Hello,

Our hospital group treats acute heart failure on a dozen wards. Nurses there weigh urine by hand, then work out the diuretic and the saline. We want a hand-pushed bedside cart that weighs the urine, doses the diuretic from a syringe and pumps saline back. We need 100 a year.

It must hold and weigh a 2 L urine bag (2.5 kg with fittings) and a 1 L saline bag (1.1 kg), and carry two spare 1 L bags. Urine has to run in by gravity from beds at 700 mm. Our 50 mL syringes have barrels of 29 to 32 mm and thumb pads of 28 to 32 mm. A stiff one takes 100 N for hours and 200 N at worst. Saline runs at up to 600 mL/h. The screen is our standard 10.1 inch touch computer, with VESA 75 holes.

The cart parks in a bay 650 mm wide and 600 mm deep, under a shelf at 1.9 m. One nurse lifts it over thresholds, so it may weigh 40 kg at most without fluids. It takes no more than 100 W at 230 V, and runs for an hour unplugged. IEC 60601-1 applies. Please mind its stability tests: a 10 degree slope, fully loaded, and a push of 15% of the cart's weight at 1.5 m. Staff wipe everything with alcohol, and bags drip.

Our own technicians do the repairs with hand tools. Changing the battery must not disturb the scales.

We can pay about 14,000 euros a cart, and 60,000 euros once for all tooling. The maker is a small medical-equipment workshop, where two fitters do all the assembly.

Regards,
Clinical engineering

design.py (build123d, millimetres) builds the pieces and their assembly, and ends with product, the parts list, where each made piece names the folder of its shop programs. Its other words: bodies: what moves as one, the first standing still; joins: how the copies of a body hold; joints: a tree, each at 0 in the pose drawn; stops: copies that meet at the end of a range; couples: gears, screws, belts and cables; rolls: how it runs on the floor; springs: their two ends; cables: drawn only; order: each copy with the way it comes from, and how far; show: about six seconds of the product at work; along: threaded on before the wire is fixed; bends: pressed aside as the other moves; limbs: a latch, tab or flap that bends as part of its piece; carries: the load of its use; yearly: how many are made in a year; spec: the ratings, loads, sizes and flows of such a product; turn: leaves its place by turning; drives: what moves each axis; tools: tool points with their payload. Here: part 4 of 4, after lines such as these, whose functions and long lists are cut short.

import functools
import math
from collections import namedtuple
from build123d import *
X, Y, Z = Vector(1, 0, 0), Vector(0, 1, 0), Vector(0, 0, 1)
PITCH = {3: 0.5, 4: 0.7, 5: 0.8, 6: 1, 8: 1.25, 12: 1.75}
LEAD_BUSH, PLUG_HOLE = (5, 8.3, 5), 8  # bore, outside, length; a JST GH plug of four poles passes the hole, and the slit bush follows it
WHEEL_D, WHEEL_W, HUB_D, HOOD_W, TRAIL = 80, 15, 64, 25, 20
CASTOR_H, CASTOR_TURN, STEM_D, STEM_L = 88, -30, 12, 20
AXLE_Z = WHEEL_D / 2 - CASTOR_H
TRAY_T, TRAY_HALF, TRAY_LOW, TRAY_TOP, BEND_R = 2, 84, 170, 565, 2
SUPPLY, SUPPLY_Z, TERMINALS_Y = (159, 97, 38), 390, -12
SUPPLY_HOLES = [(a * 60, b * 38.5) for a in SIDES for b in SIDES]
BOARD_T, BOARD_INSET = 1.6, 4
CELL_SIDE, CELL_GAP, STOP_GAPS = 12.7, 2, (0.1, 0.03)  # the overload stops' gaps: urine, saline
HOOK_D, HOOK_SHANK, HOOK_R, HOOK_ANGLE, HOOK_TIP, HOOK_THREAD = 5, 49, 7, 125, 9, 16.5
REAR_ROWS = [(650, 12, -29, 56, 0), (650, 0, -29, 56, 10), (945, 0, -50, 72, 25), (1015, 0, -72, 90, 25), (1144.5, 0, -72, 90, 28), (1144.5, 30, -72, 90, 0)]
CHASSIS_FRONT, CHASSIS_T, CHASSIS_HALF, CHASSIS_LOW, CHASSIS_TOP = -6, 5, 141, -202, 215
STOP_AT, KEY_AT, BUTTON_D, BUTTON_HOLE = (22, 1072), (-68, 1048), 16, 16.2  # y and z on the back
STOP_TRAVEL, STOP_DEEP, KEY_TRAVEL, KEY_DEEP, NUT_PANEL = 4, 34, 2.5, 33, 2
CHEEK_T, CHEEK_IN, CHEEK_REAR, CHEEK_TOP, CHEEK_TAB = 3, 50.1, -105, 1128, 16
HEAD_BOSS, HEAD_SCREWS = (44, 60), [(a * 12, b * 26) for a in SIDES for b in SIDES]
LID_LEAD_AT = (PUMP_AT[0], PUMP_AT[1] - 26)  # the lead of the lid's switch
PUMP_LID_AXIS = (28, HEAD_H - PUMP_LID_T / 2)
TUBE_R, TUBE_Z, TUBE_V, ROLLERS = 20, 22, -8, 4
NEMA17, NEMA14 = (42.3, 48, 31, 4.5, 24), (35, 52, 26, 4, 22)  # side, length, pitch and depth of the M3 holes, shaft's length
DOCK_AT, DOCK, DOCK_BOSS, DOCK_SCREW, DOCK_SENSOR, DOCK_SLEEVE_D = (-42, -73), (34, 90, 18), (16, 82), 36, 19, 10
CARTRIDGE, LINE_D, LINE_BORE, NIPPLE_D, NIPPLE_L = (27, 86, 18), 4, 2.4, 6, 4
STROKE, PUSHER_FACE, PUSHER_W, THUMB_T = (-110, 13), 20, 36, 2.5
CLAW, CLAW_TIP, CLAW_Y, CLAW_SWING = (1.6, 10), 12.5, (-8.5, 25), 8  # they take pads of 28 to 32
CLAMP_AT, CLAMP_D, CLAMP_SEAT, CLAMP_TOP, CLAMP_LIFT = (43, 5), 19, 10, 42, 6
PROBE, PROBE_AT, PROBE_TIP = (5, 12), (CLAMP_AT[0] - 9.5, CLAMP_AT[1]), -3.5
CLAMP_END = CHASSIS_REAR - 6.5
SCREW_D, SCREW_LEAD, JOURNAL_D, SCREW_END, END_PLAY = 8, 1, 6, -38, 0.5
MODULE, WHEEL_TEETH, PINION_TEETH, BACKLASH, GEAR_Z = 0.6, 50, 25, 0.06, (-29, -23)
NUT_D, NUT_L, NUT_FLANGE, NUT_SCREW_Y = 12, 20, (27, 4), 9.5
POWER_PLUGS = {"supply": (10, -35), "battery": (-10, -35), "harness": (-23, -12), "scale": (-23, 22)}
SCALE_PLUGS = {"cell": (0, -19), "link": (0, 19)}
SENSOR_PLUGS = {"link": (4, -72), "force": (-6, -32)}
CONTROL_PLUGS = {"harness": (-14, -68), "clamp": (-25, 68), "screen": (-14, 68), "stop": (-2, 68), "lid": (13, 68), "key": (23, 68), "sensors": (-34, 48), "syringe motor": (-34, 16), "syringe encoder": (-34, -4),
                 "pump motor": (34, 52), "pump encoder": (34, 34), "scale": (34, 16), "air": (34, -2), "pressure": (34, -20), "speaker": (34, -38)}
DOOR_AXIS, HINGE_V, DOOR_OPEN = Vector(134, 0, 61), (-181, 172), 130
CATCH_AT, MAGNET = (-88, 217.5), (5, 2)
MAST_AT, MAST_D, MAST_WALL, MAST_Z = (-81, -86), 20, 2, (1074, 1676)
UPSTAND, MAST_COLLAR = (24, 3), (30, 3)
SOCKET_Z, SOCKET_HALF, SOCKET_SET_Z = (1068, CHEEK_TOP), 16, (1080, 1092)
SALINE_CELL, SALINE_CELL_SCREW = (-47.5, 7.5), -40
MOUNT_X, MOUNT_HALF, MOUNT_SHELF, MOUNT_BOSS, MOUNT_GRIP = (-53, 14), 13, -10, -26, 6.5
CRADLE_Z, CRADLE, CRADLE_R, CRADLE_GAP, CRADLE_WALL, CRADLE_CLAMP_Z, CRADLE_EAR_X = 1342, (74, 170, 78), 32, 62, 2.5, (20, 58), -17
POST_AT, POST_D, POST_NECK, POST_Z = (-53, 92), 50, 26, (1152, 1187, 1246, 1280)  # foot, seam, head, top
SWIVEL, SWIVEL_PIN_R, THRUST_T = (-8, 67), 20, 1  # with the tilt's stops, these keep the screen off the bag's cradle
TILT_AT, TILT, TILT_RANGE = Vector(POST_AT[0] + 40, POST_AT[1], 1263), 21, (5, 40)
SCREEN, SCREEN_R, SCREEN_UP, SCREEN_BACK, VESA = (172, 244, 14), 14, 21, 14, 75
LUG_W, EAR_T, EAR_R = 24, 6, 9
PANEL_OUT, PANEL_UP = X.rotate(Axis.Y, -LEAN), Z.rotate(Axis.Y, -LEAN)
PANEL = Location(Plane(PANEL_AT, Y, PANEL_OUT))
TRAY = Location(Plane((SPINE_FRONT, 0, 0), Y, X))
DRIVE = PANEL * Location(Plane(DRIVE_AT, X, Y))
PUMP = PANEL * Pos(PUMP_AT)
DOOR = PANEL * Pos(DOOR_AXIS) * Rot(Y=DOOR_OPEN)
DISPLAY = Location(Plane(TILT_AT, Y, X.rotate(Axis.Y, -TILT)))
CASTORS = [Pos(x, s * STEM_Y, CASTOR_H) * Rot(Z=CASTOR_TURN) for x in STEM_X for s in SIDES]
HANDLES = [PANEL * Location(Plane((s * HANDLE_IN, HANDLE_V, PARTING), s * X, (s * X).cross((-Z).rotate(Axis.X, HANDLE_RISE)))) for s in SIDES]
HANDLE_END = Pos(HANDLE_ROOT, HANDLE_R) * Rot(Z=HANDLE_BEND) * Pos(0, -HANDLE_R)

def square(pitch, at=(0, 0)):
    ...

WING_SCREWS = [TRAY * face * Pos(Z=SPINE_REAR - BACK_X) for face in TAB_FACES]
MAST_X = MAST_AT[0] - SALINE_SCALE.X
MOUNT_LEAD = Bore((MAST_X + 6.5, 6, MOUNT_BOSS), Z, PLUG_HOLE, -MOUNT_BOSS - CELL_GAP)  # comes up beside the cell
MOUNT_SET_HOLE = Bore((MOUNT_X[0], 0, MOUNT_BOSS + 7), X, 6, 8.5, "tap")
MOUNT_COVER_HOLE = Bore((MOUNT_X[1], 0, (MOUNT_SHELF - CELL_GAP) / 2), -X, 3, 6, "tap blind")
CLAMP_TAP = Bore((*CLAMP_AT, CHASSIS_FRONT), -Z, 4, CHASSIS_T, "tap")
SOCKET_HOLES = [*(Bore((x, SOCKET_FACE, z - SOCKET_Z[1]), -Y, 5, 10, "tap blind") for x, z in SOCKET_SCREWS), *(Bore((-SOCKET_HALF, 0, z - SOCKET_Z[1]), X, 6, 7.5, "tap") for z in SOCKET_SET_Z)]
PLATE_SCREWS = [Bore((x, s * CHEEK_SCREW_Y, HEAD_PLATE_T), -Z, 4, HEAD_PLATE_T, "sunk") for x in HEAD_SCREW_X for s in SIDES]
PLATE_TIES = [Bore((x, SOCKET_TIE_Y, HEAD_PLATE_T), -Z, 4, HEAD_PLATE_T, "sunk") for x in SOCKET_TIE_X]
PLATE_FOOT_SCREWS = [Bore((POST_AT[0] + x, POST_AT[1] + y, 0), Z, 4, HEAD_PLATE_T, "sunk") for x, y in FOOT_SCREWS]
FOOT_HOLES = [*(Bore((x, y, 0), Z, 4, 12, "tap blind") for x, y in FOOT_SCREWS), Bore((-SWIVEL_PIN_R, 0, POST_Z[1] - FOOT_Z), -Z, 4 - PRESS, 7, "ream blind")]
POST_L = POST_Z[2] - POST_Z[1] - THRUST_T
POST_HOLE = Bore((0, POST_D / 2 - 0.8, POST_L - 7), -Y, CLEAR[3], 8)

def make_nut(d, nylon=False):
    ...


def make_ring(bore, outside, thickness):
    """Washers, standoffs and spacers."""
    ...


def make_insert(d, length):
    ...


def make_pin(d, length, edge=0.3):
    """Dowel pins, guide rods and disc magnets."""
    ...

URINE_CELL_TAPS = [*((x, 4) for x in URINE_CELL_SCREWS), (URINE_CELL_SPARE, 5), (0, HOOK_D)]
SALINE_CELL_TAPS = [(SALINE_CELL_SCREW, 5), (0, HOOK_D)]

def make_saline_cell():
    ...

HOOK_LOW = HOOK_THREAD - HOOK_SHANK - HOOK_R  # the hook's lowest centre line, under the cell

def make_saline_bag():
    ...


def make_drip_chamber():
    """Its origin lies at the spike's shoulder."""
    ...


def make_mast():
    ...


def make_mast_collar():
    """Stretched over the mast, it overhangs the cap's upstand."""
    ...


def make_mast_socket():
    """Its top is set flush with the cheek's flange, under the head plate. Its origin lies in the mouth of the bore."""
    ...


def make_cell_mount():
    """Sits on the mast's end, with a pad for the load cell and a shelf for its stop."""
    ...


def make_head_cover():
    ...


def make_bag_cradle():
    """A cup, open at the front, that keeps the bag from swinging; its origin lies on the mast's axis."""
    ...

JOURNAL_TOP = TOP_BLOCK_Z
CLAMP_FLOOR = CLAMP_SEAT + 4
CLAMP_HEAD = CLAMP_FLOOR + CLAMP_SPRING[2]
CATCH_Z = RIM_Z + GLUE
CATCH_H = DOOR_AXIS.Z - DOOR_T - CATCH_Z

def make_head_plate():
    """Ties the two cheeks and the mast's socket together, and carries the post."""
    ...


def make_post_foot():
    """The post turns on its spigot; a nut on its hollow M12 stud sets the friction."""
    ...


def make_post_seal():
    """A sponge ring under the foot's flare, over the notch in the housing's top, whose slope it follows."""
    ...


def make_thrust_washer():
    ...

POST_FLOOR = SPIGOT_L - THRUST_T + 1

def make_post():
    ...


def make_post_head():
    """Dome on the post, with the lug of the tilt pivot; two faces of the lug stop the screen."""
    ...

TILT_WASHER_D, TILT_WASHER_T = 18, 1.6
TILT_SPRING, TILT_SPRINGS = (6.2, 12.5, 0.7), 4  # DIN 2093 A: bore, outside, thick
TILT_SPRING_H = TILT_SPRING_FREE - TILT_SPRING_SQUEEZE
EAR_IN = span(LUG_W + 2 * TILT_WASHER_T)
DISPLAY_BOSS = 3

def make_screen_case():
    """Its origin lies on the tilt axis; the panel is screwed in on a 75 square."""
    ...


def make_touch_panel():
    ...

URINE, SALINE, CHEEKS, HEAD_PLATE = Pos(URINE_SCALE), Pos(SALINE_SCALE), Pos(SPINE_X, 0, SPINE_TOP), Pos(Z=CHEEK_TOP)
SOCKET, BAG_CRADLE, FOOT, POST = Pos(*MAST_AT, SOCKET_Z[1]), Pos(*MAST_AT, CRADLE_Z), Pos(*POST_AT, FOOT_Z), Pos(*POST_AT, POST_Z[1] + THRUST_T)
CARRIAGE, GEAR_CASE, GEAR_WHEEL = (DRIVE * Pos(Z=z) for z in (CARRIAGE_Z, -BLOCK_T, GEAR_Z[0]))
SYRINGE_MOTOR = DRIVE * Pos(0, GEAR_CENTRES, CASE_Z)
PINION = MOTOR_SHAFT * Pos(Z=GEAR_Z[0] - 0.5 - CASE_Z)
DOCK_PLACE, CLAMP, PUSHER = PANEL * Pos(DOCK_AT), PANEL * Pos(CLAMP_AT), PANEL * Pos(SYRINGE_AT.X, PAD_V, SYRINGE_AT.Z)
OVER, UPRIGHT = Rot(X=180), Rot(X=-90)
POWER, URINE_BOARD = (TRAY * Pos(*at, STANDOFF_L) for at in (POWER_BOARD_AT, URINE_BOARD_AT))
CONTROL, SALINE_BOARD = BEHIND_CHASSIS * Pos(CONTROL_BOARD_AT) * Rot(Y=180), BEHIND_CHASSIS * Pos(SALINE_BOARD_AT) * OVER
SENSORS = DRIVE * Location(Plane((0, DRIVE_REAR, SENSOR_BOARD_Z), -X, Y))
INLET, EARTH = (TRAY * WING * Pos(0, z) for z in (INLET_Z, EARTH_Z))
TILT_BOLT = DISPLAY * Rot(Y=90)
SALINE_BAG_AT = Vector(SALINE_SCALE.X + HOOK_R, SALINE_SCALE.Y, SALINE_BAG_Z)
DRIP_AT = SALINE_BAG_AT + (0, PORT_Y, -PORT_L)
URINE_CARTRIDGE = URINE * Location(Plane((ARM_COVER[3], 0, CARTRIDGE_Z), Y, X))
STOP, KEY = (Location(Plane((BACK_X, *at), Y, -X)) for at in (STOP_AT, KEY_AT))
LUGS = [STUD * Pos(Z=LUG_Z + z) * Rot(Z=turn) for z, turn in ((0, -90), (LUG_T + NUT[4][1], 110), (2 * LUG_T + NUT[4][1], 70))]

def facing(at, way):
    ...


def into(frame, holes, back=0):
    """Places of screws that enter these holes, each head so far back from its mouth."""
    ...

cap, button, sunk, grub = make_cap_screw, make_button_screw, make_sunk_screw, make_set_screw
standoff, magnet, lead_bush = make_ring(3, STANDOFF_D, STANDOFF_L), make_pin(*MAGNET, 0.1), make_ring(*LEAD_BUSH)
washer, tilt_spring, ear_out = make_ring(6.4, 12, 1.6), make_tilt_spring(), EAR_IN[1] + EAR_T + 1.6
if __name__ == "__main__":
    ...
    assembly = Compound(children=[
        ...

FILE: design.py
        PANEL * Pos(*CATCH_AT, CATCH_Z + CATCH_H - MAGNET[1]) * magnet,  # Catch magnet-1

        SOCKET * make_mast_socket(),  # Mast socket-1
        *[place * button(5, 12) for place in into(SOCKET, SOCKET_HOLES[:4], CHEEK_T)],  # Socket screw
        *[place * grub(6, 8) for place in into(SOCKET, SOCKET_HOLES[4:], 8 + MAST_D / 2 - SOCKET_HALF) + into(SALINE, [MOUNT_SET_HOLE])],  # Mast set screw
        Pos(*MAST_AT, MAST_Z[0]) * make_mast(),  # Mast-1
        Pos(*MAST_AT, REAR_ROWS[-1][0] + UPSTAND[1]) * make_mast_collar(),  # Mast collar-1
        BAG_CRADLE * make_bag_cradle(),  # Bag cradle-1
        *[BAG_CRADLE * facing((CRADLE_EAR_X, 7, z), Y) * cap(4, 20) for z in CRADLE_CLAMP_Z],  # Cradle screw
        *[BAG_CRADLE * facing((CRADLE_EAR_X, -7, z), -Y) * make_nut(4, True) for z in CRADLE_CLAMP_Z],  # Cradle nut
        SALINE * make_cell_mount(),  # Cell mount-1
        *[place * lead_bush for place in (into(SALINE, [MOUNT_LEAD], LEAD_BUSH[2] - MOUNT_LEAD.depth)[0] * OVER, PANEL * Pos(*LID_LEAD_AT, CHASSIS_FRONT) * OVER)],  # Lead bush
        SALINE * make_saline_cell(),  # Saline cell-1
        SALINE * Pos(SALINE_CELL_SCREW, 0, -MOUNT_GRIP) * OVER * cap(5, 16),  # Saline cell screw-1
        SALINE * make_head_cover(),  # Head cover-1
        into(SALINE, [MOUNT_COVER_HOLE], 4)[0] * sunk(3, 8),  # Head cover screw-1
        Pos(SALINE_BAG_AT) * make_saline_bag(),  # Saline bag-1
        Pos(DRIP_AT) * make_drip_chamber(),  # Drip chamber-1

        HEAD_PLATE * make_head_plate(),  # Head plate-1
        *[place * sunk(4, 16) for place in into(HEAD_PLATE, PLATE_SCREWS + PLATE_TIES)],  # Head plate screw
        FOOT * make_post_foot(),  # Post foot-1
        Pos(*POST_AT, POST_Z[0]) * make_post_seal(),  # Post seal-1
        *[place * sunk(4, 20) for place in into(HEAD_PLATE, PLATE_FOOT_SCREWS)],  # Foot screw
        into(FOOT, FOOT_HOLES[-1:], -FOOT_HOLES[-1].depth)[0] * make_pin(4, 12),  # Swivel stop-1
        POST * Pos(Z=-THRUST_T) * make_thrust_washer(),  # Thrust washer-1
        POST * make_post(),  # Post-1
        POST * Pos(Z=POST_FLOOR) * make_ring(13, 24, 2.5),  # Swivel washer-1
        POST * Pos(Z=POST_FLOOR + 2.5) * make_ring(13, 24, 0.5),  # Swivel spring-1
        POST * Pos(Z=POST_FLOOR + 3) * make_nut(12, True),  # Swivel nut-1
        POST * Pos(Z=POST_L) * make_post_head(),  # Post head-1
        into(POST, [POST_HOLE], -7.5)[0] * make_insert(3, 4),  # Post insert-1
        into(POST, [POST_HOLE])[0] * button(3, 12),  # Post screw-1
        DISPLAY * make_screen_case(),  # Screen case-1
        DISPLAY * make_touch_panel(),  # Touch panel-1
        *[DISPLAY * Pos(*at, SCREEN_BACK) * OVER * button(4, 8) for at in square(VESA, (0, SCREEN_UP))],  # Screen screw
        *[TILT_BOLT * Pos(Z=z) * make_ring(6.4, TILT_WASHER_D, TILT_WASHER_T) for z in (EAR_IN[0], LUG_W / 2)],  # Tilt washer
        *[TILT_BOLT * Pos(Z=z) * washer for z in (-ear_out, EAR_IN[1] + EAR_T)],  # Ear washer
        TILT_BOLT * Pos(Z=-ear_out) * OVER * cap(6, 55),  # Tilt bolt-1
        *[TILT_BOLT * Pos(Z=ear_out + k * TILT_SPRING_H) * flip * tilt_spring for k in range(1, TILT_SPRINGS, 2) for flip in (OVER, Rot())],  # Tilt spring
        TILT_BOLT * Pos(Z=ear_out + TILT_SPRINGS * TILT_SPRING_H) * make_nut(6, True),  # Tilt nut-1
    ])


# ---------------------------------------------------------------- the product

WHITE, SILVER, GREY, DARK = "#e6e8eb plastic", "#c3c8ce paint", "#9aa0a8 paint", "#23262b paint"
ALLOY, STEEL = "aluminium 6061-T6", "stainless steel 303"
MADE = {  # name: material, finish
    "Base": ("aluminium A356", "#8d949c paint"), "Ballast": ("cast iron", "#3a3e44 paint"), "Spine": ("aluminium 6063-T6", "aluminium"),
    "Power tray": ("galvanised steel DX51D", "zinc steel"), "Battery strap": ("galvanised steel DX51D", "zinc steel"), "Battery pad": ("foam", "black foam"),
    "Power board": ("FR4", "green plastic"), "Scale board": ("FR4", "green plastic"), "Control board": ("FR4", "green plastic"), "Sensor board": ("FR4", "green plastic"),
    "Liner post": (ALLOY, "aluminium"), "Urine arm": (ALLOY, "aluminium"), "Hook": ("stainless steel 304", "stainless steel"), "Arm cover": ("PA12", DARK),
    "Cabinet shell": ("PC-ABS V0", WHITE), "Bay liner": ("PC-ABS V0", "#79818c plastic"), "Cabinet rear cover": ("PC-ABS V0", WHITE), "Cabinet top": ("PA12", "#e6e8eb paint"),
    "Jamb block": ("PA12", "#f6f7f9 plastic"), "Cover washer": ("rubber EPDM", "black rubber"), "Bag holder": ("PET", "clear"),
    "Chassis": (ALLOY, "aluminium"), "Panel gasket": ("foam", "grey foam"), "Housing front": ("PC-ABS V0", WHITE), "Housing rear cover": ("PC-ABS V0", WHITE),
    "Housing floor": ("PA12", "#e6e8eb paint"), "Top cap": ("PA12", "#e6e8eb paint"), "Left cheek": ("aluminium 5052-H32", "aluminium"), "Right cheek": ("aluminium 5052-H32", "aluminium"),
    "Handle rod": (ALLOY, "aluminium"), "Handle saddle": (ALLOY, "aluminium"), "Handle sleeve": ("PA12", SILVER), "Handle grip": (ALLOY, "aluminium"),
    "Cartridge dock": ("PA12", SILVER), "Bearing block": (ALLOY, "aluminium"), "Top block": (ALLOY, "aluminium"), "Bearing retainer": ("stainless steel 304", "stainless steel"),
    "Lead screw": (STEEL, "stainless steel"), "Lead nut": ("acetal (POM)", "#f6f7f9 plastic"), "Gear wheel": ("brass C360", "brass"), "Pinion": (STEEL, "stainless steel"),
    "Gear case": (ALLOY, "aluminium"), "Carriage": (ALLOY, "aluminium"), "Slot lip": ("silicone", "grey rubber"), "Pusher": ("PA12", "#e6e8eb paint"),
    "Syringe cradle": ("PA12", SILVER), "Clamp finger": ("PA12", SILVER), "Clamp stem": (STEEL, "stainless steel"), "Clamp spring": ("stainless steel 304", "stainless steel"),
    "Hinge post": ("stainless steel 420", "stainless steel"), "Hinge leaf": (ALLOY, "aluminium"), "Door": ("PC", "clear"), "Door badge": ("PA12", "#cfd8de paint"), "Door catch": ("PA12", "#e6e8eb paint"),
    "Mast socket": (ALLOY, "aluminium"), "Mast": ("stainless steel 304", "stainless steel"), "Bag cradle": ("PA12", GREY), "Cell mount": (ALLOY, "aluminium"), "Head cover": ("PA12", SILVER),
    "Head plate": (ALLOY, "aluminium"), "Post foot": (ALLOY, GREY), "Thrust washer": ("acetal (POM)", "black plastic"), "Post": (ALLOY, DARK), "Post head": ("PA12", DARK), "Screen case": ("PA12", DARK),
    "Front block": ("PA12", "#f6f7f9 plastic"), "Spine collar": ("rubber EPDM", "#e6e8eb plastic"), "Mast collar": ("rubber EPDM", "#e6e8eb plastic"), "Post seal": ("foam", "grey foam"),
}
STANDARD = {
    "ISO4762 M8x35": ["Spine screw"], "ISO4762 M6x55": ["Tilt bolt"], "ISO4762 M6x20": ["Arm screw"], "ISO4762 M6x16": ["Cheek screw"], "ISO4762 M5x16": ["Saline cell screw"],
    "ISO4762 M4x25": ["Urine cell screw"], "ISO4762 M4x20": ["Cradle screw"], "ISO4762 M4x12": ["Hinge post screw"],
    "ISO4762 M3x35": ["Case screw"], "ISO4762 M3x12": ["Pump head screw", "Panel screw"], "ISO4762 M3x6": ["Syringe motor screw"],
    "ISO7380 M5x12": ["Socket screw"], "ISO7380 M5x10": ["Tray screw"], "ISO7380 M4x16": ["Arm cover screw", "Holder screw", "Top cap screw"], "ISO7380 M4x12": ["Liner screw", "Cover screw", "Wing screw", "Front screw"],
    "ISO7380 M4x10": ["Liner post screw"], "ISO7380 M4x8": ["Tab screw", "Screen screw", "Strap screw"], "ISO7380 M3x12": ["Post screw"], "ISO7380 M3x8": ["Leaf screw"],
    "ISO7380 M3x6": ["Board screw", "Sensor board screw"], "ISO7380 M3x4": ["Supply screw"],  # the supply's case lets a screw in by no more than 2.5
    "ISO10642 M6x45": ["Ballast screw"], "ISO10642 M5x16": ["Saddle screw"], "ISO10642 M4x20": ["Foot screw"], "ISO10642 M4x16": ["Head plate screw"], "ISO10642 M4x12": ["Drive screw"], "ISO10642 M3x16": ["Pusher screw"], "ISO10642 M3x10": ["Lead nut screw"],
    "ISO10642 M3x8": ["Inlet screw", "Pump motor screw", "Retainer screw", "Head cover screw"],
    "ISO4026 M6x8": ["Mast set screw"], "ISO4026 M4x8": ["Overload stop"], "ISO4026 M3x4": ["Gear set screw"],
    "ISO4032 M6": ["Earth nut"], "ISO4032 M4": ["Stud nut"], "ISO4035 M5": ["Hook nut"], "ISO10511 M4": ["Cradle nut", "Stem nut"], "ISO7040 M12": ["Swivel nut"], "ISO7040 M6": ["Lock nut", "Tilt nut"],
    "ISO7089 M12": ["Swivel washer"], "ISO7089 M6": ["Ear washer"], "DIN137 M12": ["Swivel spring"], "DIN137 M4": ["Lid spring"],
    "ISO2338 4x12": ["Swivel stop"], "ISO2338 3x18": ["Hinge pin"], "ISO2338 3x8": ["Case dowel"], "INSERT M3x4": ["Post insert"], "CLINCH M4": ["Clinch nut", "Strap nut", "Tab nut"], "CLINCH M3": ["Inlet nut"],
    "STANDOFF M3x12": ["Standoff"], "BEARING 626": ["Bearing outer", "Bearing inner"], "MAGNET 5x2": ["Carriage magnet", "Door magnet", "Catch magnet"], "MAGNET 4x2": ["Clamp magnet"], "INSERT M4x8": ["Front insert"], "STUD M4x16": ["Earth stud"],
}


def thread(d, start, way, length, male=False, pitch=None):
    return {"male": male, "d": d, "pitch": pitch or PITCH[d], "from": list(Vector(start)), "to": list(Vector(start) + way * length)}


def unit(name, material, finish, grams, *threads, **more):
    return {"bought": name, "material": material, "finish": finish, "grams": grams, **({"threads": list(threads)} if threads else {}), **more}


CASTOR = "twin-wheel medical castor 80, M12 x 20 stem, brake, 60 kg"
PUMP_MOTOR, SYRINGE_STEPPER = "NEMA stepper motor 17 with encoder, 42 x 48, D shaft 5, 0.55 N m, 1.2 A", "NEMA stepper motor 14 with encoder, 35 x 52, D shaft 5, 0.4 N m, 1.5 A"
PUMP_HEAD = "flip-top peristaltic pump head, 4 rollers, for tube of 1.6 wall, with lid switch"
STOP_BUTTON, POWER_KEY = "emergency stop button 16 mm, 30 mm head, twist release, 1 NC", "panel push button 16 mm, momentary, flush, 3 A"
SALINE_SET = "single-use saline cartridge"
BOUGHT = {
    "Castor stem": unit(CASTOR, "steel", "zinc steel", 60, thread(STEM_D, (0, 0, 0), Z, STEM_L, True)), "Castor hood": unit(CASTOR, "PA6", "#d9dce0 plastic", 110),
    "Castor hubs": unit(CASTOR, "PA6", "#d9dce0 plastic", 90), "Castor tyre": unit(CASTOR, "TPU", "#2a2c30 plastic", 30),
    "Supply": unit("enclosed medical power supply 24 V 108 W, 4.5 A, IEC 60601-1, 2 x MOPP, for type BF, leakage under 0.1 mA, 159 x 97 x 38", "aluminium", "aluminium", 380, *(thread(3, (*at, 0), Z, 2.5) for at in SUPPLY_HOLES)),
    "Battery": unit("lithium-ion pack 14.4 V 90 Wh with protection, thermistor and socket", "ABS", "black plastic", 460),
    "Mains inlet": unit("IEC appliance inlet with two-pole switch and two fuses, C14, 10 A, screwed", "PA6", "black plastic", 28), "Inlet boot": unit("insulating boot for an IEC inlet module", "rubber", "black rubber", 10),
    "Earth post": unit("equipotential post DIN 42801, M6", "brass", "nickel", 9, thread(6, (0, 0, 0), -Z, 14, True)),
    "Earth lug": unit("crimp ring terminal M4, uninsulated, 0.5-1.5 mm2", "copper", "tin", 0.6), "Stud washer": unit("spring lock washer M4, DIN 127 B, 4.1 x 7.6 x 0.9", "steel", "zinc steel", 0.2),
    "Stop button": unit(STOP_BUTTON, "PA6", "yellow plastic", 5, thread(BUTTON_D, (0, 0, -9.5), Z, 9, True, 1)), "Stop head": unit(STOP_BUTTON, "PA6", "red plastic", 6),
    "Stop nut": unit(STOP_BUTTON, "PA6", "grey plastic", 1.5, thread(BUTTON_D, (0, 0, -NUT_PANEL), -Z, 4, pitch=1)), "Stop contacts": unit(STOP_BUTTON, "PA6", "grey plastic", 5),
    "Power key": unit(POWER_KEY, "stainless steel", "stainless steel", 13.7, thread(BUTTON_D, (0, 0, -15), Z, 14.5, True, 1)), "Key button": unit(POWER_KEY, "stainless steel", "stainless steel", 2.3),
    "Key nut": unit(POWER_KEY, "brass", "nickel", 2.4, thread(BUTTON_D, (0, 0, -NUT_PANEL), -Z, 3, pitch=1)), "Clamp sensor": unit("linear Hall sensor 3.3 V in a potted sleeve 5 x 12", "ABS", "black plastic", 0.5),
    **{name: unit(f"self-adhesive sponge strip 6 x 2, closed cell EPDM, {long} long", "foam", "grey foam", long / 500) for name, long in (("Lid seal", 304), ("Long lap seal", 244), ("Short lap seal", 60), ("Skirt seal", 339))},
    "Urine cell": unit("single-point load cell 10 kg, 80 x 12.7 x 12.7", "aluminium", "aluminium", 28, *(thread(d, (x, 0, 0), Z, CELL_SIDE) for x, d in URINE_CELL_TAPS)),
    "Saline cell": unit("single-point load cell 5 kg, 55 x 12.7 x 12.7", "aluminium", "aluminium", 18, *(thread(d, (x, 0, 0), Z, CELL_SIDE) for x, d in SALINE_CELL_TAPS)),
    "Force cell": unit("button load cell 200 N, 12 x 8", "stainless steel", "stainless steel", 6),
    "Air detector": unit("ultrasonic air-in-line detector 5 V, open collector", "ABS", "black plastic", 5), "Pressure sensor": unit("line pressure sensor 3.3 V, 2 bar", "ABS", "black plastic", 5),
    "Grommet": unit("quick-fit push-in grommet for a 20 hole in 3 mm sheet, bore 16", "rubber", "black rubber", 1.6), "Lead bush": unit("slit silicone cable bush 5 x 8.3 x 5, for an 8 hole", "silicone", "black rubber", 0.2),
    "Tilt washer": unit("plastic washer M6, 6.4 x 18 x 1.6, wide, nylon", "PA6", "#f6f7f9 plastic", 0.4), "Earth washer": unit("spring lock washer M6, DIN 127 B, 6.1 x 11.8 x 1.6", "steel", "zinc steel", 0.9),
    "Tilt spring": unit("disc spring DIN 2093 A, 12.5 x 6.2 x 0.7, 660 N", "spring steel 51CrV4", "zinc steel", 0.51),
    "Speaker": unit("alarm speaker 36 mm, 8 ohm 1 W", "ABS", "black plastic", 12),
    "Pump motor": unit(PUMP_MOTOR, "steel", "black paint", 385, *(thread(3, (*at, 0), -Z, NEMA17[3]) for at in square(NEMA17[2]))), "Pump shaft": unit(PUMP_MOTOR, "steel", "steel", 4),
    "Syringe motor": unit(SYRINGE_STEPPER, "steel", "black paint", 350, *(thread(3, (*at, 0), -Z, NEMA14[3]) for at in square(NEMA14[2]))), "Syringe shaft": unit(SYRINGE_STEPPER, "steel", "steel", 4),

    "Pump head": unit(PUMP_HEAD, "PA6", WHITE, 90, *(thread(3, (*at, CHASSIS_FRONT), Z, 8) for at in HEAD_SCREWS)), "Pump lid": unit(PUMP_HEAD, "PA6", "#f6f7f9 plastic", 25), "Pump rotor": unit(PUMP_HEAD, "PA6", "black plastic", 25),
    "Guide rod": unit("hardened and ground shaft 8 h6 x 184", "steel", "steel", 72), "Guide bush": unit("dry-running polymer bush with collar, 8 x 10 x 10", "acetal (POM)", "#c9b458 plastic", 0.6),
    "Touch panel": unit("10.1 inch touch computer 12-24 V 8 W, open frame, VESA 75", "glass", "#30343a plastic", 620, *(thread(4, (*at, SCREEN_BACK + DISPLAY_BOSS), Z, 6) for at in square(VESA, (0, SCREEN_UP)))),
    "Syringe barrel": unit("barrel of a 50 mL syringe, Luer lock", "PP", "#b9ccd4 plastic", 70), "Syringe plunger": unit("plunger of a 50 mL syringe", "PP", "#f6f7f9 plastic", 14),
    "Saline bag": unit("saline bag 1 L", "PVC", "#8d9ca3 plastic", 1060, prop=True), "Spare bag": unit("saline bag 1 L, spare", "PVC", "#a9b0b6 plastic", 1060, prop=True),
    "Urine bag": unit("urine bag 2 L", "PVC", "#d9dcae plastic", 2000, prop=True), "Drip chamber": unit("drip chamber with spike, ISO 8536-4", "PVC", "#8d9a9c plastic", 20, prop=True),
    "Cartridge tube": unit(SALINE_SET, "silicone", "#dfe5e6 plastic", 0.2, tube=LINE_D), "Cartridge membrane": unit(SALINE_SET, "silicone", "#dfe5e6 plastic", 0.2),
    "Line valve": unit("single-use anti-siphon valve, opens at 0.2 bar", "PC", "#f6f7f9 plastic", 0.6),
    "Saline cartridge": unit(SALINE_SET, "ABS", "#f6f7f9 plastic", 25), "Urine cartridge": unit("single-use urine cartridge", "ABS", "#f6f7f9 plastic", 22),
}
PIECES = {name: {"folder": name.lower().replace(" ", "_"), "material": material, "finish": finish} for name, (material, finish) in MADE.items()}
PIECES |= {name: dict(PIECES["Cover washer"]) for name in ("Liner washer", "Wing washer")} | BOUGHT | {name: {"bought": size} for size, names in STANDARD.items() for name in names}
PIECES["Slot lip"]["flexible"] = True
PIECES["Lead screw"]["threads"] = [thread(SCREW_D, (0, 0, 0), Z, JOURNAL_TOP, True, SCREW_LEAD), thread(6, (0, 0, SCREW_END), Z, GEAR_Z[0] + 2 - SCREW_END, True)]
PIECES["Lead nut"]["threads"] = [thread(SCREW_D, (0, 0, -NUT_FLANGE[1]), Z, NUT_L, False, SCREW_LEAD)]
PIECES["Clamp stem"]["threads"] = [thread(4, (0, 0, CLAMP_END), Z, CHASSIS_FRONT - CLAMP_END - 1.4, True)]
PIECES["Chassis"]["threads"] = [thread(4, CLAMP_TAP.at, -Z, CHASSIS_T)]


def copies(name, last=1, first=1):
    return [f"{name}-{k}" for k in range(first, last + 1)]


def one(*names):
    return [f"{name}-1" for name in names]


def spot(frame, *at):
    return list((frame * Pos(*at)).position)


def way(frame, direction=Z):
    return Plane(frame).from_local_coords(direction) - frame.position


def put(names, direction, travel=30, **more):
    return {"put": [names] if isinstance(names, str) else names, "from": list(direction), "travel": travel, **more}


def each(names, direction, travel=30):
    return [put(name, direction, travel) for name in names]


def group(name, first, *steps):
    return {"group": name, "steps": [{"put": [first] if isinstance(first, str) else first}, *steps]}


def joint(name, kind, on, moves, frame, at, axis=Z, **more):
    return {"name": name, "type": kind, "on": on, "moves": moves, "at": spot(frame, *at), "axis": list(way(frame, axis)), **more}


def route(frame, *points, body="frame"):
    return [(body, (frame * Pos(*at)).position) for at in points]


def plug(board, at):
    return route(board, (*at, BOARD_T + 1), (*at, BOARD_T + 12))


def cable(d, finish, *routes):
    marks = [mark for part in routes for mark in part]
    legs = [(b[1] - a[1]).normalized() for a, b in zip(marks, marks[1:])]
    return {"d": d, "finish": finish, "through": [[body, list(at), list((a + b).normalized())] for (body, at), a, b in zip(marks, legs[:1] + legs, legs + legs[-1:])]}


def to_control(d, name, *routes):
    return cable(d, "black rubber", *routes, plug(CONTROL, CONTROL_PLUGS[name])[::-1])


def terminal(k):
    return [(SUPPLY[0] / 2 - 8.5, SUPPLY_Z + TERMINALS_Y + (k - 3) * 9.5, TRAY_T + z) for z in (SUPPLY[2], 20)]


def mains(finish, tab, k):
    return cable(2.4, finish, route(INLET, (tab, -13, -32), (tab, -11, -42), (tab, 6, -47)), route(TRAY, (62 - 3 * k, 270, 54), (58 - 4 * k, 323, 52), *terminal(k)))


def from_lug(k):
    return route(LUGS[k], (17, 0, 1.6), (24, 0, 3))


def claw_limb(name, s):
    half, (_, wide), (nose, root) = PUSHER_W / 2, CLAW, CLAW_Y
    inner, outer = sorted((s * (CLAW_TIP - 0.5), s * (half + 0.5)))
    return {"name": name, "of": "Pusher-1", "box": [[inner, nose - 0.5, -wide / 2 - 0.5], [outer, root - 0.5, wide / 2 + 0.5]],
            "at": spot(PUSHER, s * (half - CLAW[0] / 2), root, 0), "axis": list(s * OUT), "range": [0, CLAW_SWING]}


WORLD, OUT, UP, OUTWARD = Location(), PANEL_OUT, PANEL_UP, way(INLET)
SCREEN_OUT, DOOR_OUT, WINGS_OUT = way(DISPLAY), way(DOOR), [way(screw) for screw in WING_SCREWS]
TUBE = "#7d868c plastic"
CAP_SEALS = one("Long lap seal", "Short lap seal", "Skirt seal")
HOOKING = [[4, 0, 1.5], [8.5, 0, 5.8], [4, 0, 0], [120, 0, -30]]

product = {
    "name": "Bedside fluid-management console",
    "yearly": 100,
    "pieces": PIECES,
    "bodies": {
        "frame": one("Base"),
        **{f"castor {k}": [f"Castor hood-{k}"] for k in range(1, 5)},
        **{f"wheel {k}": [f"Castor hubs-{k}", *copies("Castor tyre", 2 * k, 2 * k - 1)] for k in range(1, 5)},
        "carriage": [*one("Carriage", "Lead nut", "Carriage magnet", "Pusher", "Force cell", "Syringe plunger"), *copies("Guide bush", 4), *copies("Lead nut screw", 2), *copies("Pusher screw", 2)],
        "lead screw": [*one("Lead screw", "Gear wheel", "Lock nut", "Gear set screw"), *copies("Bearing inner", 3)],
        "pinion": [*one("Pinion", "Syringe shaft"), "Gear set screw-2"],
        "rotor": one("Pump rotor", "Pump shaft"),
        "pump lid": one("Pump lid"),
        "clamp": one("Clamp finger", "Clamp magnet"),
        "stop": one("Stop head"),
        "key": one("Key button"),
        "door": [*one("Door", "Door badge", "Door magnet"), *copies("Hinge leaf", 2), *copies("Leaf screw", 4)],
        "post": one("Post", "Post head", "Post insert", "Post screw"),
        "screen": [*one("Screen case", "Touch panel", "Tilt bolt", "Tilt nut"), *copies("Tilt spring", TILT_SPRINGS), *copies("Screen screw", 4), *copies("Tilt washer", 2), *copies("Ear washer", 2)],
    },
    "joins": [
        # Standoffs and sheet nuts are clinched: their knurl and undercut are not drawn
        *([name, "Power tray-1", "press"] for name in (*copies("Standoff", 8), *copies("Tab nut", 5), *copies("Inlet nut", 2), "Earth stud-1")), *([name, "Chassis-1", "press"] for name in copies("Standoff", 18, 9)),
        *([f"Clinch nut-{k}", "Left cheek-1" if k % 2 else "Right cheek-1", "press"] for k in range(1, 5)), *([name, "Battery strap-1", "press"] for name in copies("Strap nut", 2)),
        ["Battery pad-1", "Battery strap-1", "glue"], *([f"Liner washer-{k}", f"Liner post-{k}", "glue"] for k in range(1, 5)), *([name, "Spine-1", "glue"] for name in copies("Cover washer", 5)),
        *([name, "Power tray-1", "glue"] for name in copies("Wing washer", 5)), ["Inlet boot-1", "Mains inlet-1", "press"],
        *([name, side, "glue"] for name in copies("Jamb block", 4) for side in one("Bay liner", "Cabinet shell")), *([name, "Housing front-1", "glue"] for name in copies("Front block", 4)),
        *([name, "Cabinet top-1", "glue"] for name in one("Lid seal", "Spine collar")), *([name, "Top cap-1", "glue"] for name in CAP_SEALS), ["Mast collar-1", "Mast-1", "press"], ["Post seal-1", "Post foot-1", "glue"],
        *([name, "Chassis-1", "glue"] for name in (*one("Panel gasket", "Clamp sensor"), *copies("Slot lip", 2))),
        *([f"Handle {part}-{k}", f"Handle rod-{k}", "glue"] for part in ("sleeve", "grip") for k in (1, 2)),
        *([name, "Cartridge dock-1", "glue"] for name in one("Air detector", "Pressure sensor")),
        ["Pump rotor-1", "Pump shaft-1", "press"],  # a push fit; the shaft's flat carries the torque
        *([name, "Bearing block-1", "press"] for name in (*copies("Guide rod", 2), *copies("Case dowel", 2))),
        *([name, "Carriage-1", "press"] for name in copies("Guide bush", 4)), ["Bearing outer-3", "Top block-1", "press"],
        ["Bearing inner-3", "Lead screw-1", "press"],  # a close sliding fit, in which the journal floats endwise
        ["Carriage magnet-1", "Carriage-1", "glue"], ["Force cell-1", "Pusher-1", "glue"], ["Clamp magnet-1", "Clamp finger-1", "glue"], ["Line valve-1", "Saline cartridge-1", "glue"],
        *([f"Hinge pin-{k}", f"Hinge post-{k}", "press"] for k in (1, 2)),
        ["Door badge-1", "Door-1", "glue"], ["Door magnet-1", "Door-1", "glue"], ["Door catch-1", "Housing front-1", "glue"], ["Catch magnet-1", "Door catch-1", "glue"],
        ["Grommet-1", "Right cheek-1", "snap"], ["Lead bush-1", "Cell mount-1", "press"], ["Lead bush-2", "Chassis-1", "press"], ["Bag cradle-1", "Mast-1", "clamp"], ["Swivel stop-1", "Post foot-1", "press"],
        ["Post insert-1", "Post head-1", "press"], *([f"Front insert-{k}", f"Front block-{k}", "press"] for k in range(1, 5)),  # knurled, and set with heat
        ["Urine cartridge-1", "Arm cover-1", "snap"], ["Saline cartridge-1", "Cartridge dock-1", "snap"], ["Drip chamber-1", "Saline bag-1", "press"],
        # The bags hang by their eyes on open hooks, and lift off
        ["Urine bag-1", "Hook-1", "linked"], ["Saline bag-1", "Hook-2", "linked"], *([name, "Bag holder-1", "rests"] for name in copies("Spare bag", 2)),
    ],
    "joints": [
        *(joint(f"swivel {k}", "hinge", "frame", f"castor {k}", castor, (0, 0, -16)) for k, castor in enumerate(CASTORS, 1)),
        *(joint(f"roll {k}", "hinge", f"castor {k}", f"wheel {k}", castor, (TRAIL, 0, AXLE_Z), Y) for k, castor in enumerate(CASTORS, 1)),
        joint("pusher", "slide", "frame", "carriage", CARRIAGE, (0, 0, 0), range=list(STROKE)),
        joint("lead screw", "hinge", "frame", "lead screw", DRIVE, (0, 0, 0)),
        joint("pinion", "hinge", "frame", "pinion", SYRINGE_MOTOR, (0, 0, 0)),
        joint("rotor", "hinge", "frame", "rotor", PUMP, (0, 0, 0)),
        joint("pump lid", "hinge", "frame", "pump lid", PUMP, (0, *PUMP_LID_AXIS), -X, range=[0, 90], holds_by=one("Pump lid", "Pump head")),  # the bought head's own latch, past centre
        joint("clamp", "turn-slide", "frame", "clamp", CLAMP, (0, 0, CLAMP_SEAT), range={"slide": [0, CLAMP_LIFT], "turn": [-90, 0]}, after={"clamp.slide": CLAMP_LIFT}),
        joint("stop", "slide", "frame", "stop", STOP, (0, 0, 0), -Z, range=[0, STOP_TRAVEL]),
        joint("key", "slide", "frame", "key", KEY, (0, 0, 0), -Z, range=[0, KEY_TRAVEL]),
        joint("door", "hinge", "frame", "door", PANEL, DOOR_AXIS, Y, range=[-DOOR_OPEN, 0], holds_by="hand"),  # it swings freely, and the two magnets hold it shut
        joint("screen swivel", "hinge", "frame", "post", POST, (0, 0, 0), range=list(SWIVEL), holds_by=one("Swivel washer", "Post")),
        joint("screen tilt", "hinge", "post", "screen", DISPLAY, (0, 0, 0), -X, range=[end - TILT for end in TILT_RANGE], holds_by=one("Tilt washer", "Post head")),
    ],
    "limbs": [claw_limb("left claw", -1), claw_limb("right claw", 1)],
    "stops": [
        {"joint": "pusher", "at": STROKE[0], "between": one("Lead nut", "Bearing retainer")}, {"joint": "pusher", "at": STROKE[1], "between": ["Guide bush-3", "Top block-1"]},
        {"joint": "door", "at": 0, "between": one("Hinge leaf", "Hinge post")}, {"joint": "door", "at": -DOOR_OPEN, "between": one("Door", "Door catch")},
        *({"joint": "screen swivel", "at": end, "between": one("Post", "Swivel stop")} for end in SWIVEL),
        *({"joint": "screen tilt", "at": end - TILT, "between": one("Screen case", "Post head")} for end in TILT_RANGE),
        {"joint": "clamp.slide", "at": CLAMP_LIFT, "between": one("Clamp finger", "Clamp stem")},
        {"joint": "stop", "at": STOP_TRAVEL, "between": one("Stop head", "Stop button")}, {"joint": "key", "at": KEY_TRAVEL, "between": one("Key button", "Power key")},
    ],
    "couples": [
        {"follows": "lead screw", "drive": "pusher", "ratio": -360 / SCREW_LEAD, "between": one("Lead screw", "Lead nut")},
        {"follows": "pinion", "drive": "lead screw", "ratio": -WHEEL_TEETH / PINION_TEETH, "between": one("Pinion", "Gear wheel")},
    ],
    "drives": [
        # at its driver's crest of 1.2 A the motor gives 0.22 N m, and 0.45 at the M8 x 1 screw; 200 N takes 0.3 with the guides' friction
        {"joint": "pusher", "by": one("Syringe motor", "Syringe shaft"), "rated": 100, "peak": 200, "speed": 5, "brake": False},
        # direct; at its driver's crest of 1.4 A the motor gives 0.45 N m, and 0.43 less its detent
        {"joint": "rotor", "by": one("Pump motor", "Pump shaft"), "rated": 0.25, "peak": 0.41, "speed": 600, "brake": False},
    ],
    "tools": [{"on": "Hook-1", "at": spot(URINE, HOOK_R, 0, HOOK_LOW), "payload_kg": 2.5}, {"on": "Hook-2", "at": spot(SALINE, HOOK_R, 0, HOOK_LOW), "payload_kg": 1.1}],
    # With the castors trailing inward, every mix of bags leaves at least 227 from the centre of mass to the contact line; a push of 15% of the weight at 1.5 m takes 225
    # Each castor has its own foot brake, whose pedal is drawn fixed
    "rolls": {"along": list(way(CASTORS[0], X)), "wheels": [[f"roll {k}", *copies("Castor tyre", 2 * k, 2 * k - 1)] for k in range(1, 5)]},
    "bends": [[name, "Carriage-1"] for name in copies("Slot lip", 2)],
    "springs": [{"copy": "Clamp spring-1", "from": ["clamp", spot(CLAMP, 0, 0, CLAMP_FLOOR)], "to": ["frame", spot(CLAMP, 0, 0, CLAMP_HEAD)]}],
    # Rails
    #   100-240 V mains, 1 A: inlet with a fuse in each core -> supply; earth -> stud on the tray -> supply and equipotential post, and through the tray's screws -> spine and frame
    #   24 V, 4.5 A: supply -> power board, whose charger gives the pack 1 A up to 16.7 V, ends by its timer, and waits while the pack is hot or cold
    #   bus, 24 V or the pack's 14.4 V: power board -> harness in the spine -> control board -> touch computer (0.6 A);
    #     the power key turns the pack's transistor on, either processor holds it on, and both let go to shut down; the controller reads the pack's voltage for gauge and warning
    #   motor rail, 2.5 A: bus -> a switch that needs both processors' consent -> stop button -> both drivers;
    #     the safety processor opens it on air, overpressure, overload, an open pump lid or a watchdog fault, and sounds a buzzer of its own from a reserve capacitor
    #   5 V, 1 A and 3.3 V, 0.3 A: converters on the control board -> processors, encoders, sensors, scale boards, speaker
    # Loads
    #   pump motor, 1.4 A at the crest, and syringe motor, 1.2 A: a 2.2 A stepper driver each, four cores; their encoders: timer inputs, four cores
    #   the pump lid's switch: reset of the pump's driver and safety processor, two cores; stop button: in the motor rail, two cores; power key: two cores
    #   force cell and the two end-of-travel Hall switches: sensor board, six cores; air detector, pressure sensor, clamp sensor: safety processor, three cores each
    #     the pusher seeks the pad, and runs its last 25 mm, only at dosing speed and while the clamp sensor feels a barrel
    #     it runs back, toward the recess's top wall, only while a key on the screen is held, and stops when the key is let go or its encoder lags
    #   urine cell: scale board 1, by way of power board and harness; saline cell: scale board 2; speaker: transistor stage, two cores
    "cables": [
        mains("brown rubber", -8, 0), mains("blue rubber", 8, 1),
        cable(2.4, "green rubber", from_lug(0), route(TRAY, (64, 170, 17), (72, 176, 40)), route(INLET, (0, -28, -47), (0, -14, -42), (0, -13, -32))),
        cable(2.4, "green rubber", from_lug(1), route(TRAY, (50, 262, 36), (50, 322, 50), (60, 352, 54), *terminal(2))),
        cable(2.4, "green rubber", from_lug(2), route(TRAY, (78, 254, 22)), route(EARTH, (2, -5, -26), (0, 0, -14))),
        *(cable(2.4, finish, route(TRAY, *terminal(k)[::-1], (52 + 2 * k, 412, 52), (48 + 2 * k, 450, 46)), plug(POWER * Pos(x, 0), POWER_PLUGS["supply"])[::-1]) for finish, k, x in (("black rubber", 4, -2), ("red rubber", 5, 2))),
        cable(4, "black rubber", route(TRAY, (-28, 318, 14), (-28, 329, 20), (-28, 337, 42), (-18, 365, 52), (32, 452, 50)), plug(POWER, POWER_PLUGS["battery"])[::-1]),
        cable(2.5, "grey rubber", route(TRAY, (0, 511, 45), (-4, 511, 34), (-18, 506, 32), (-34, 497, 34)), plug(URINE_BOARD, SCALE_PLUGS["cell"])[::-1]),
        cable(3, "black rubber", plug(URINE_BOARD, SCALE_PLUGS["link"]), route(TRAY, (-28, 540, 40), (8, 542, 40)), plug(POWER, POWER_PLUGS["scale"])[::-1]),
        to_control(5, "harness", plug(POWER, POWER_PLUGS["harness"]), route(TRAY, (21, 488, 42), (21, 462, 40), (21, 452, 20), (21, 453, 0), (21, 464, -14), (21, 490, -17), (21, 792, -17), (21, 818, -14), (21, 830, 2)),
                   route(PANEL, (21, -92, -54), (21, -140, -50))),
        to_control(4, "pump motor", route(PANEL, (-27, 138.8, -44), (-27, 110, -38), (-27, 40, -38), (-28, -22, -46))),
        to_control(3, "pump encoder", route(PANEL, (-15.4, 146.2, -65), (-11, 137, -63), (-10, 132.5, -55), (-10, 127, -43), (-12, 108, -38), (-18, 40, -40), (-22, -38, -48))),
        to_control(2.4, "lid", route(PANEL, (*LID_LEAD_AT, CHASSIS_FRONT), (*LID_LEAD_AT, -18), (-23, 125, -27), (-6, 100, -30), (-4, 40, -34), (-6, -8, -44))),
        to_control(3, "syringe motor", route(PANEL, (62.5, -56, -52.5), (55, -59, -52), (48, -67, -48), (42, -72, -42))),
        to_control(3, "syringe encoder", route(PANEL, (80, -75, -52.5), (76, -90, -52.5), (58, -100, -52), (44, -96, -44))),
        to_control(3, "sensors", plug(SENSORS, SENSOR_PLUGS["link"]), route(PANEL, (63, 30, -69), (57.3, 10, -66), (57.3, -14, -58), (50, -30, -48))),
        cable(0.5, "#b5651d plastic", route(PUSHER, (0, 6.5, -5), (0, 6.5, -30), (0, 2, -36), (4, -20, -36), body="carriage"), route(PANEL, (96, 112, -14), (109, 102, -24), (109, 90, -46), (96, 83, -62)), plug(SENSORS, SENSOR_PLUGS["force"])[::-1]),
        *(to_control(2.5, name, route(DOCK_PLACE, (0, s * DOCK_SENSOR, 6), (0, s * DOCK_SENSOR, -28), (6, s * DOCK_SENSOR - drop, -42))) for name, s, drop in (("air", 1, 20), ("pressure", -1, 10))),
        *(cable(1.4, finish, route(PANEL, (-76, -58 + v, -19), (-72, -68 + v, -38), (-52, -112 + v, -46), (-34, -126 + v, -42)), plug(CONTROL * Pos(0, v), CONTROL_PLUGS["speaker"])[::-1]) for finish, v in (("red rubber", 1.25), ("black rubber", -1.25))),
        to_control(3, "scale", plug(SALINE_BOARD, SCALE_PLUGS["link"]), route(PANEL, (-82, 36, -44), (-68, -6, -48), (-50, -36, -50), (-36, -64, -46))),
        to_control(2, "clamp", route(PANEL, (*PROBE_AT, PROBE_TIP - PROBE[1]), (*PROBE_AT, -24), (33, 0, -36), (32, -13, -40))),
        to_control(3, "stop", route(STOP, (0, 0, -STOP_DEEP)), route(PANEL, (21, 165, -39), (16, 150, -31), (12, 110, -34), (10, 40, -40), (8, -8, -44))),
        to_control(3, "key", route(KEY, (0, 0, -KEY_DEEP)), route(PANEL, (-68, 141, -42), (-66, 125, -35), (-62, 90, -38), (-60, 20, -44), (-56, -14, -48), (-44, -26, -48))),
        cable(2, "grey rubber", route(SALINE, (-41, 7.4, 6.35), (-36, 7.9, 5.6), (-31, 8.2, 1.5), (-28.5, 7.5, -2), (-29.5, 5, -7), (-30, 3.6, -12), (MAST_X, 0, -60)), route(WORLD, (*MAST_AT, 1100), (*MAST_AT, 1040)), route(PANEL, (-85, 98, -42)), plug(SALINE_BOARD, SCALE_PLUGS["cell"])[::-1]),
        to_control(3, "screen", route(DISPLAY, (24, -12, SCREEN_BACK + DISPLAY_BOSS), (25, -12, 4), body="screen"), route(POST, (30, 36, 62), (17, 22, 67), (6, 8, 66), (0, 0, 52), body="post"),
                   route(FOOT, (0, 0, 66), (1, 0, 8), (-1, 0, -1), (-10, 0, -7), (-28, 0, -9), (-44, 0, -17), (-49, -3, -36), (-46, -12, -70), (-35, -28, -87), (-32, -46, -88)), route(PANEL, (28, 116, -38), (22, 40, -38), (20, -8, -44))),
        # The single-use lines: saline, diuretic, urine. They end short of the patient, and the pump's length of the saline line is 6.4 across
        cable(4, TUBE, route(Pos(DRIP_AT), (0, 0, -152), (0, 0, -160)), route(PANEL, (-80, 246, 28), (-88, 235, 48), (-93, 221, 55), (-98, 203, 48), (-100, 176, 32), (-86, 154, 23)), route(PUMP, (-36, TUBE_V, TUBE_Z), (-26, TUBE_V + 1, TUBE_Z),
              *((TUBE_R * math.cos(math.radians(a)), TUBE_R * math.sin(math.radians(a)), TUBE_Z) for a in (170, 130, 90, 50, 10)), (26, TUBE_V + 1, TUBE_Z), (36, TUBE_V, TUBE_Z)),
              route(PANEL, (23, 138, 21), (-1, 95, 15), (-30, 42, 14), (-42, -10, 24), (-42, -26, 25))),
        cable(4, TUBE, route(PANEL, (-42, -130, 25), (-44, -142, 25), (-55, -172, 30), (-62, -206, 49), (-55, -227, 55.5), (-12, -248, 68), (31, -266, 85), (68, -259, 90), (95, -247, 90))),
        cable(3, TUBE, route(PANEL, (72, -139, 22), (71, -152, 23), (64, -198, 42), (70, -222, 55), (83, -244, 70), (91, -272, 85), (106, -267, 90), (95, -247, 90))),
        cable(9, TUBE, route(PANEL, (-51, -230, 56.5), (-40, -236, 59.5))),  # a fitting on the saline line
        cable(8, TUBE, route(PANEL, (84, -251.5, 90), (98, -246, 90))),  # the Y-site where the two lines meet
        cable(4, TUBE, route(URINE_CARTRIDGE, (0, 36, 8.5), (0, 60, 9), (0, 84, 4)), route(WORLD, (70, 30, 618), (30, 90, 630), (20, 148, 632))),
        cable(4, TUBE, route(URINE_CARTRIDGE, (0, -36, 8.5), (0, -56, 6)), route(WORLD, (78, 8, 430), (64, 12, 404))),
    ],
    # Set screws, overload stops and the screws of retainer, lead nut and pusher go in with thread lock; each stop is run up, with 1.2 times its cell's rating on the hook, until the reading starts to fall
    # The tilt nut is tightened until the screen slips at 1.5 N m
    "order": [
        {"put": one("Base")}, put("Spine-1", Z), put(copies("Spine screw", 4), -Z, 110), put("Ballast-1", -Z), put(copies("Ballast screw", 4), -Z, 50),
        *(put([f"Castor stem-{k}", f"Castor hood-{k}", f"Castor hubs-{k}", *copies("Castor tyre", 2 * k, 2 * k - 1)], -Z) for k in range(1, 5)),
        group("tray", "Power tray-1", put([*copies("Standoff", 8), "Earth stud-1"], -X), put(copies("Inlet nut", 2), -OUTWARD, 10), *(put(f"Tab nut-{k}", -out, 10) for k, out in enumerate(WINGS_OUT, 1)),
              put("Supply-1", X), put(copies("Supply screw", 4), -X), put(copies("Liner post", 4), X, 70), put(copies("Liner post screw", 4), -X),
              put("Mains inlet-1", OUTWARD, 40), put(copies("Inlet screw", 2), OUTWARD), put("Earth post-1", OUTWARD), *each(one("Earth washer", "Earth nut"), -OUTWARD, 20),
              *each([*one("Stud washer", "Earth lug", "Stud nut"), *copies("Earth lug", 3, 2), "Stud nut-2"], X, 20), put("Inlet boot-1", -OUTWARD, 40),
              put(one("Power board", "Scale board"), X, 60), put(copies("Board screw", 8), X, 60), put(copies("Liner washer", 4), X)),
        put("@tray", X, 320), put(copies("Tray screw", 3), X, 80),
        group("urine scale", "Urine arm-1", put("Urine cell-1", Z, 40), put(copies("Urine cell screw", 2), -Z, 40), put("Overload stop-1", -Z)),
        put("@urine scale", X, 80), put(copies("Arm screw", 2), X, 140),
        group("lid", "Cabinet top-1", put("Lid seal-1", Z)), put("@lid", Z, 470), put("Spine collar-1", Z, 460), put("Housing floor-1", Z, 400), put(copies("Lid spring", 2), -X), put(copies("Cover screw", 2), -X),
        group("cabinet", "Bay liner-1", put(copies("Jamb block", 2), -Y), put(copies("Jamb block", 4, 3), Y), put("Cabinet shell-1", X, 130)),
        put("@cabinet", X, 260), put(copies("Liner screw", 4), X, 130), put("Hook-1", -Z, 40), put("Hook nut-1", Z, 10), put("Arm cover-1", X, 120), put("Arm cover screw-1", -Z),
        group("battery", "Battery strap-1", put(copies("Strap nut", 2), X), put("Battery pad-1", -X, 40), put("Battery-1", -X)), put("@battery", -Y, 240), put(copies("Strap screw", 2), -X),
        group("gearbox", ["Syringe motor-1", "Syringe shaft-1"], put("Pinion-1", UP), put("Gear set screw-2", way(PINION, Y)), put("Gear case-1", UP, 40), put(copies("Syringe motor screw", 4), UP, 40)),
        group("carriage", "Carriage-1", put(copies("Guide bush", 2), -UP), put(copies("Guide bush", 4, 3), UP), put("Lead nut-1", -UP), put(copies("Lead nut screw", 2), -UP), put("Carriage magnet-1", -OUT)),
        group("top block", "Top block-1", put(["Bearing outer-3", "Bearing inner-3"], -UP)),
        group("drive", "Bearing block-1", *(put([f"Bearing outer-{k}", f"Bearing inner-{k}"], UP) for k in (1, 2)), put("Bearing retainer-1", UP), put(copies("Retainer screw", 2), UP), put(copies("Case dowel", 2), -UP),
              put(copies("Guide rod", 2), UP), put("Lead screw-1", UP, 50), *each(one("Gear wheel", "Lock nut"), -UP), put("Gear set screw-1", -OUT), put("@carriage", UP, 80),
              put("@top block", UP), put("@gearbox", -UP, 40), put(copies("Case screw", 4), -UP, 70), put("Sensor board-1", -OUT), put(copies("Sensor board screw", 2), -OUT)),
        group("left cheek", "Left cheek-1", put(["Clinch nut-1", "Clinch nut-3"], -Z, 10), put("Mast socket-1", -Y), put(copies("Socket screw", 4), Y)),
        group("right cheek", "Right cheek-1", put(["Clinch nut-2", "Clinch nut-4"], -Z, 10), put("Grommet-1", Y, 10)),
        *(group(f"front block {k}", f"Front block-{k}", put(f"Front insert-{k}", -OUT, 15)) for k in range(1, 5)),
        group("front", "Housing front-1", *(put(f"@front block {k}", -OUT, 50) for k in range(1, 5))),
        group("clamp", "Clamp finger-1", put("Clamp magnet-1", -OUT, 10)),
        group("pump unit", "Chassis-1", put(copies("Standoff", 18, 9), OUT), put(["Lead bush-2", "Clamp sensor-1", *copies("Slot lip", 2)], -OUT), put("@drive", -OUT, 60), put(copies("Drive screw", 4), OUT),
              put(one("Pump motor", "Pump shaft"), -OUT, 40), put(copies("Pump motor screw", 4), OUT), put(copies("Handle rod", 2), -OUT), put(copies("Handle saddle", 2), -OUT, 40), put(copies("Saddle screw", 8), OUT),
              put(["Control board-1", "Scale board-2", "Speaker-1"], -OUT, 70), put(copies("Board screw", 18, 9), -OUT, 70), put(copies("Hinge post", 2), OUT), put(copies("Hinge post screw", 2), -OUT),
              put("Panel gasket-1", OUT, 80), put("@front", OUT, 100), put(copies("Front screw", 4), -OUT), put(one("Pump head", "Pump lid", "Pump rotor"), OUT, 80), put(copies("Pump head screw", 4), -OUT, 70),
              put("@left cheek", -OUT, 90), put("@right cheek", -OUT, 90), put(copies("Tab screw", 8), -OUT, 140),
              put(one("Cartridge dock", "Syringe cradle"), OUT, 80), put(copies("Panel screw", 4), OUT, 80), put(one("Air detector", "Pressure sensor"), OUT, 60),
              group("pusher", "Pusher-1", put("Force cell-1", -UP, 20)), put("@pusher", OUT, 70), put(copies("Pusher screw", 2), OUT, 40),
              group("syringe", "Syringe barrel-1", put("Syringe plunger-1", UP)), put("@syringe", OUT, 70), *each(["@clamp", *one("Clamp spring", "Clamp stem")], OUT, 80), put("Stem nut-1", -OUT, 12)),
        put("@pump unit", X, 260), put(copies("Cheek screw", 2), -Y, 20), put(copies("Cheek screw", 4, 3), Y, 20),
        group("post foot", "Post foot-1", *each(one("Post seal", "Head plate"), -Z), put(copies("Foot screw", 3), -Z), put("Swivel stop-1", Z, 60)),
        group("cap", "Top cap-1", put(CAP_SEALS[:2], UP), put(CAP_SEALS[2], -UP)),
        put("@post foot", -X, 110), put(copies("Head plate screw", 6), Z, 40), put("@cap", -X, 90), put(copies("Top cap screw", 2), Z),
        put("Mast-1", Z, 100), put(copies("Mast set screw", 2), -X, 50), put("Mast collar-1", Z, 540), put("Bag cradle-1", Z, 360), put(copies("Cradle screw", 2), Y), put(copies("Cradle nut", 2), -Y),
        group("saline scale", "Cell mount-1", put("Lead bush-1", Z), put("Saline cell-1", Z), put("Saline cell screw-1", -Z, 40), put("Overload stop-2", -Z), put("Hook-2", -Z, 40), put("Hook nut-2", Z), {"put": one("Saline bag"), "path": HOOKING}),
        put("@saline scale", Z, 130), put("Mast set screw-3", -X), put("Head cover-1", Z, 40), put("Head cover screw-1", X),
        *each(one("Thrust washer", "Post", "Swivel washer", "Swivel spring", "Swivel nut"), Z, 70),
        group("post head", "Post head-1", put("Post insert-1", Y, 15)), put("@post head", Z), put("Post screw-1", Y),
        group("screen", "Screen case-1", put("Touch panel-1", SCREEN_OUT), put(copies("Screen screw", 4), -SCREEN_OUT)),
        put("@screen", SCREEN_OUT, 50), put(copies("Tilt washer", 2), -Z, 30), put("Ear washer-1", -Y), put("Ear washer-2", Y), put("Tilt bolt-1", -Y, 60), *each([*copies("Tilt spring", TILT_SPRINGS), "Tilt nut-1"], Y),
        group("rear cover", "Housing rear cover-1", put(one("Stop button", "Stop head"), -X), put(one("Power key", "Key button"), -X, 40), put(one("Stop nut", "Key nut"), X, 40), put("Stop contacts-1", X)),
        put(copies("Cover washer", 5), -X), *(put(f"Wing washer-{k}", out) for k, out in enumerate(WINGS_OUT, 1)), put("Cabinet rear cover-1", -X, 160), put("@rear cover", -OUT, 160), put(copies("Cover screw", 5, 3), -X),
        *(put(f"Wing screw-{k}", out) for k, out in enumerate(WINGS_OUT, 1)), put("Bag holder-1", -X), put(copies("Holder screw", 2), -X, 100),
        *(put(f"Handle {part}-{k}", way(place * HANDLE_END, X), 150) for k, place in enumerate(HANDLES, 1) for part in ("sleeve", "grip")),
        group("door", "Door-1", put("Door badge-1", DOOR_OUT), put("Door magnet-1", -DOOR_OUT), put(copies("Hinge leaf", 2), DOOR_OUT), put(copies("Leaf screw", 4), -DOOR_OUT)),
        put("@door", OUT, 40), put("Hinge pin-1", -UP, 20), put("Hinge pin-2", UP, 20), *each(one("Door catch", "Catch magnet"), OUT),
        group("saline set", one("Saline cartridge", "Cartridge tube", "Cartridge membrane"), put("Line valve-1", -UP)), put("@saline set", OUT, 50), put("Urine cartridge-1", X),
        {"put": one("Urine bag"), "path": HOOKING}, put("Drip chamber-1", -Z, 15), put(copies("Spare bag", 2), Z, 290),
    ],
    "show": [
        {"move": {"roll": 250}, "seconds": 1.5},
        {"move": {"screen swivel": 30, "screen tilt": 12}, "seconds": 1},
        {"move": {"pusher": 0.9 * STROKE[0], "rotor": -1080}, "seconds": 3, "steady": True},
        {"move": {"door": -DOOR_OPEN}, "seconds": 1.5},
    ],
    "carries": [{"on": one("Hook"), "newtons": 40}, {"on": ["Hook-2"], "newtons": 25}],
    "spec": {
        "size": [None, None, 1708],
        "grams": 36000,  # an estimate, without the fluids
        "volts": 230, "watts": 100,
        "mates": [["Touch panel-1", "VESA 75"], ["Chassis-1", "NEMA 17"]],
    },
}
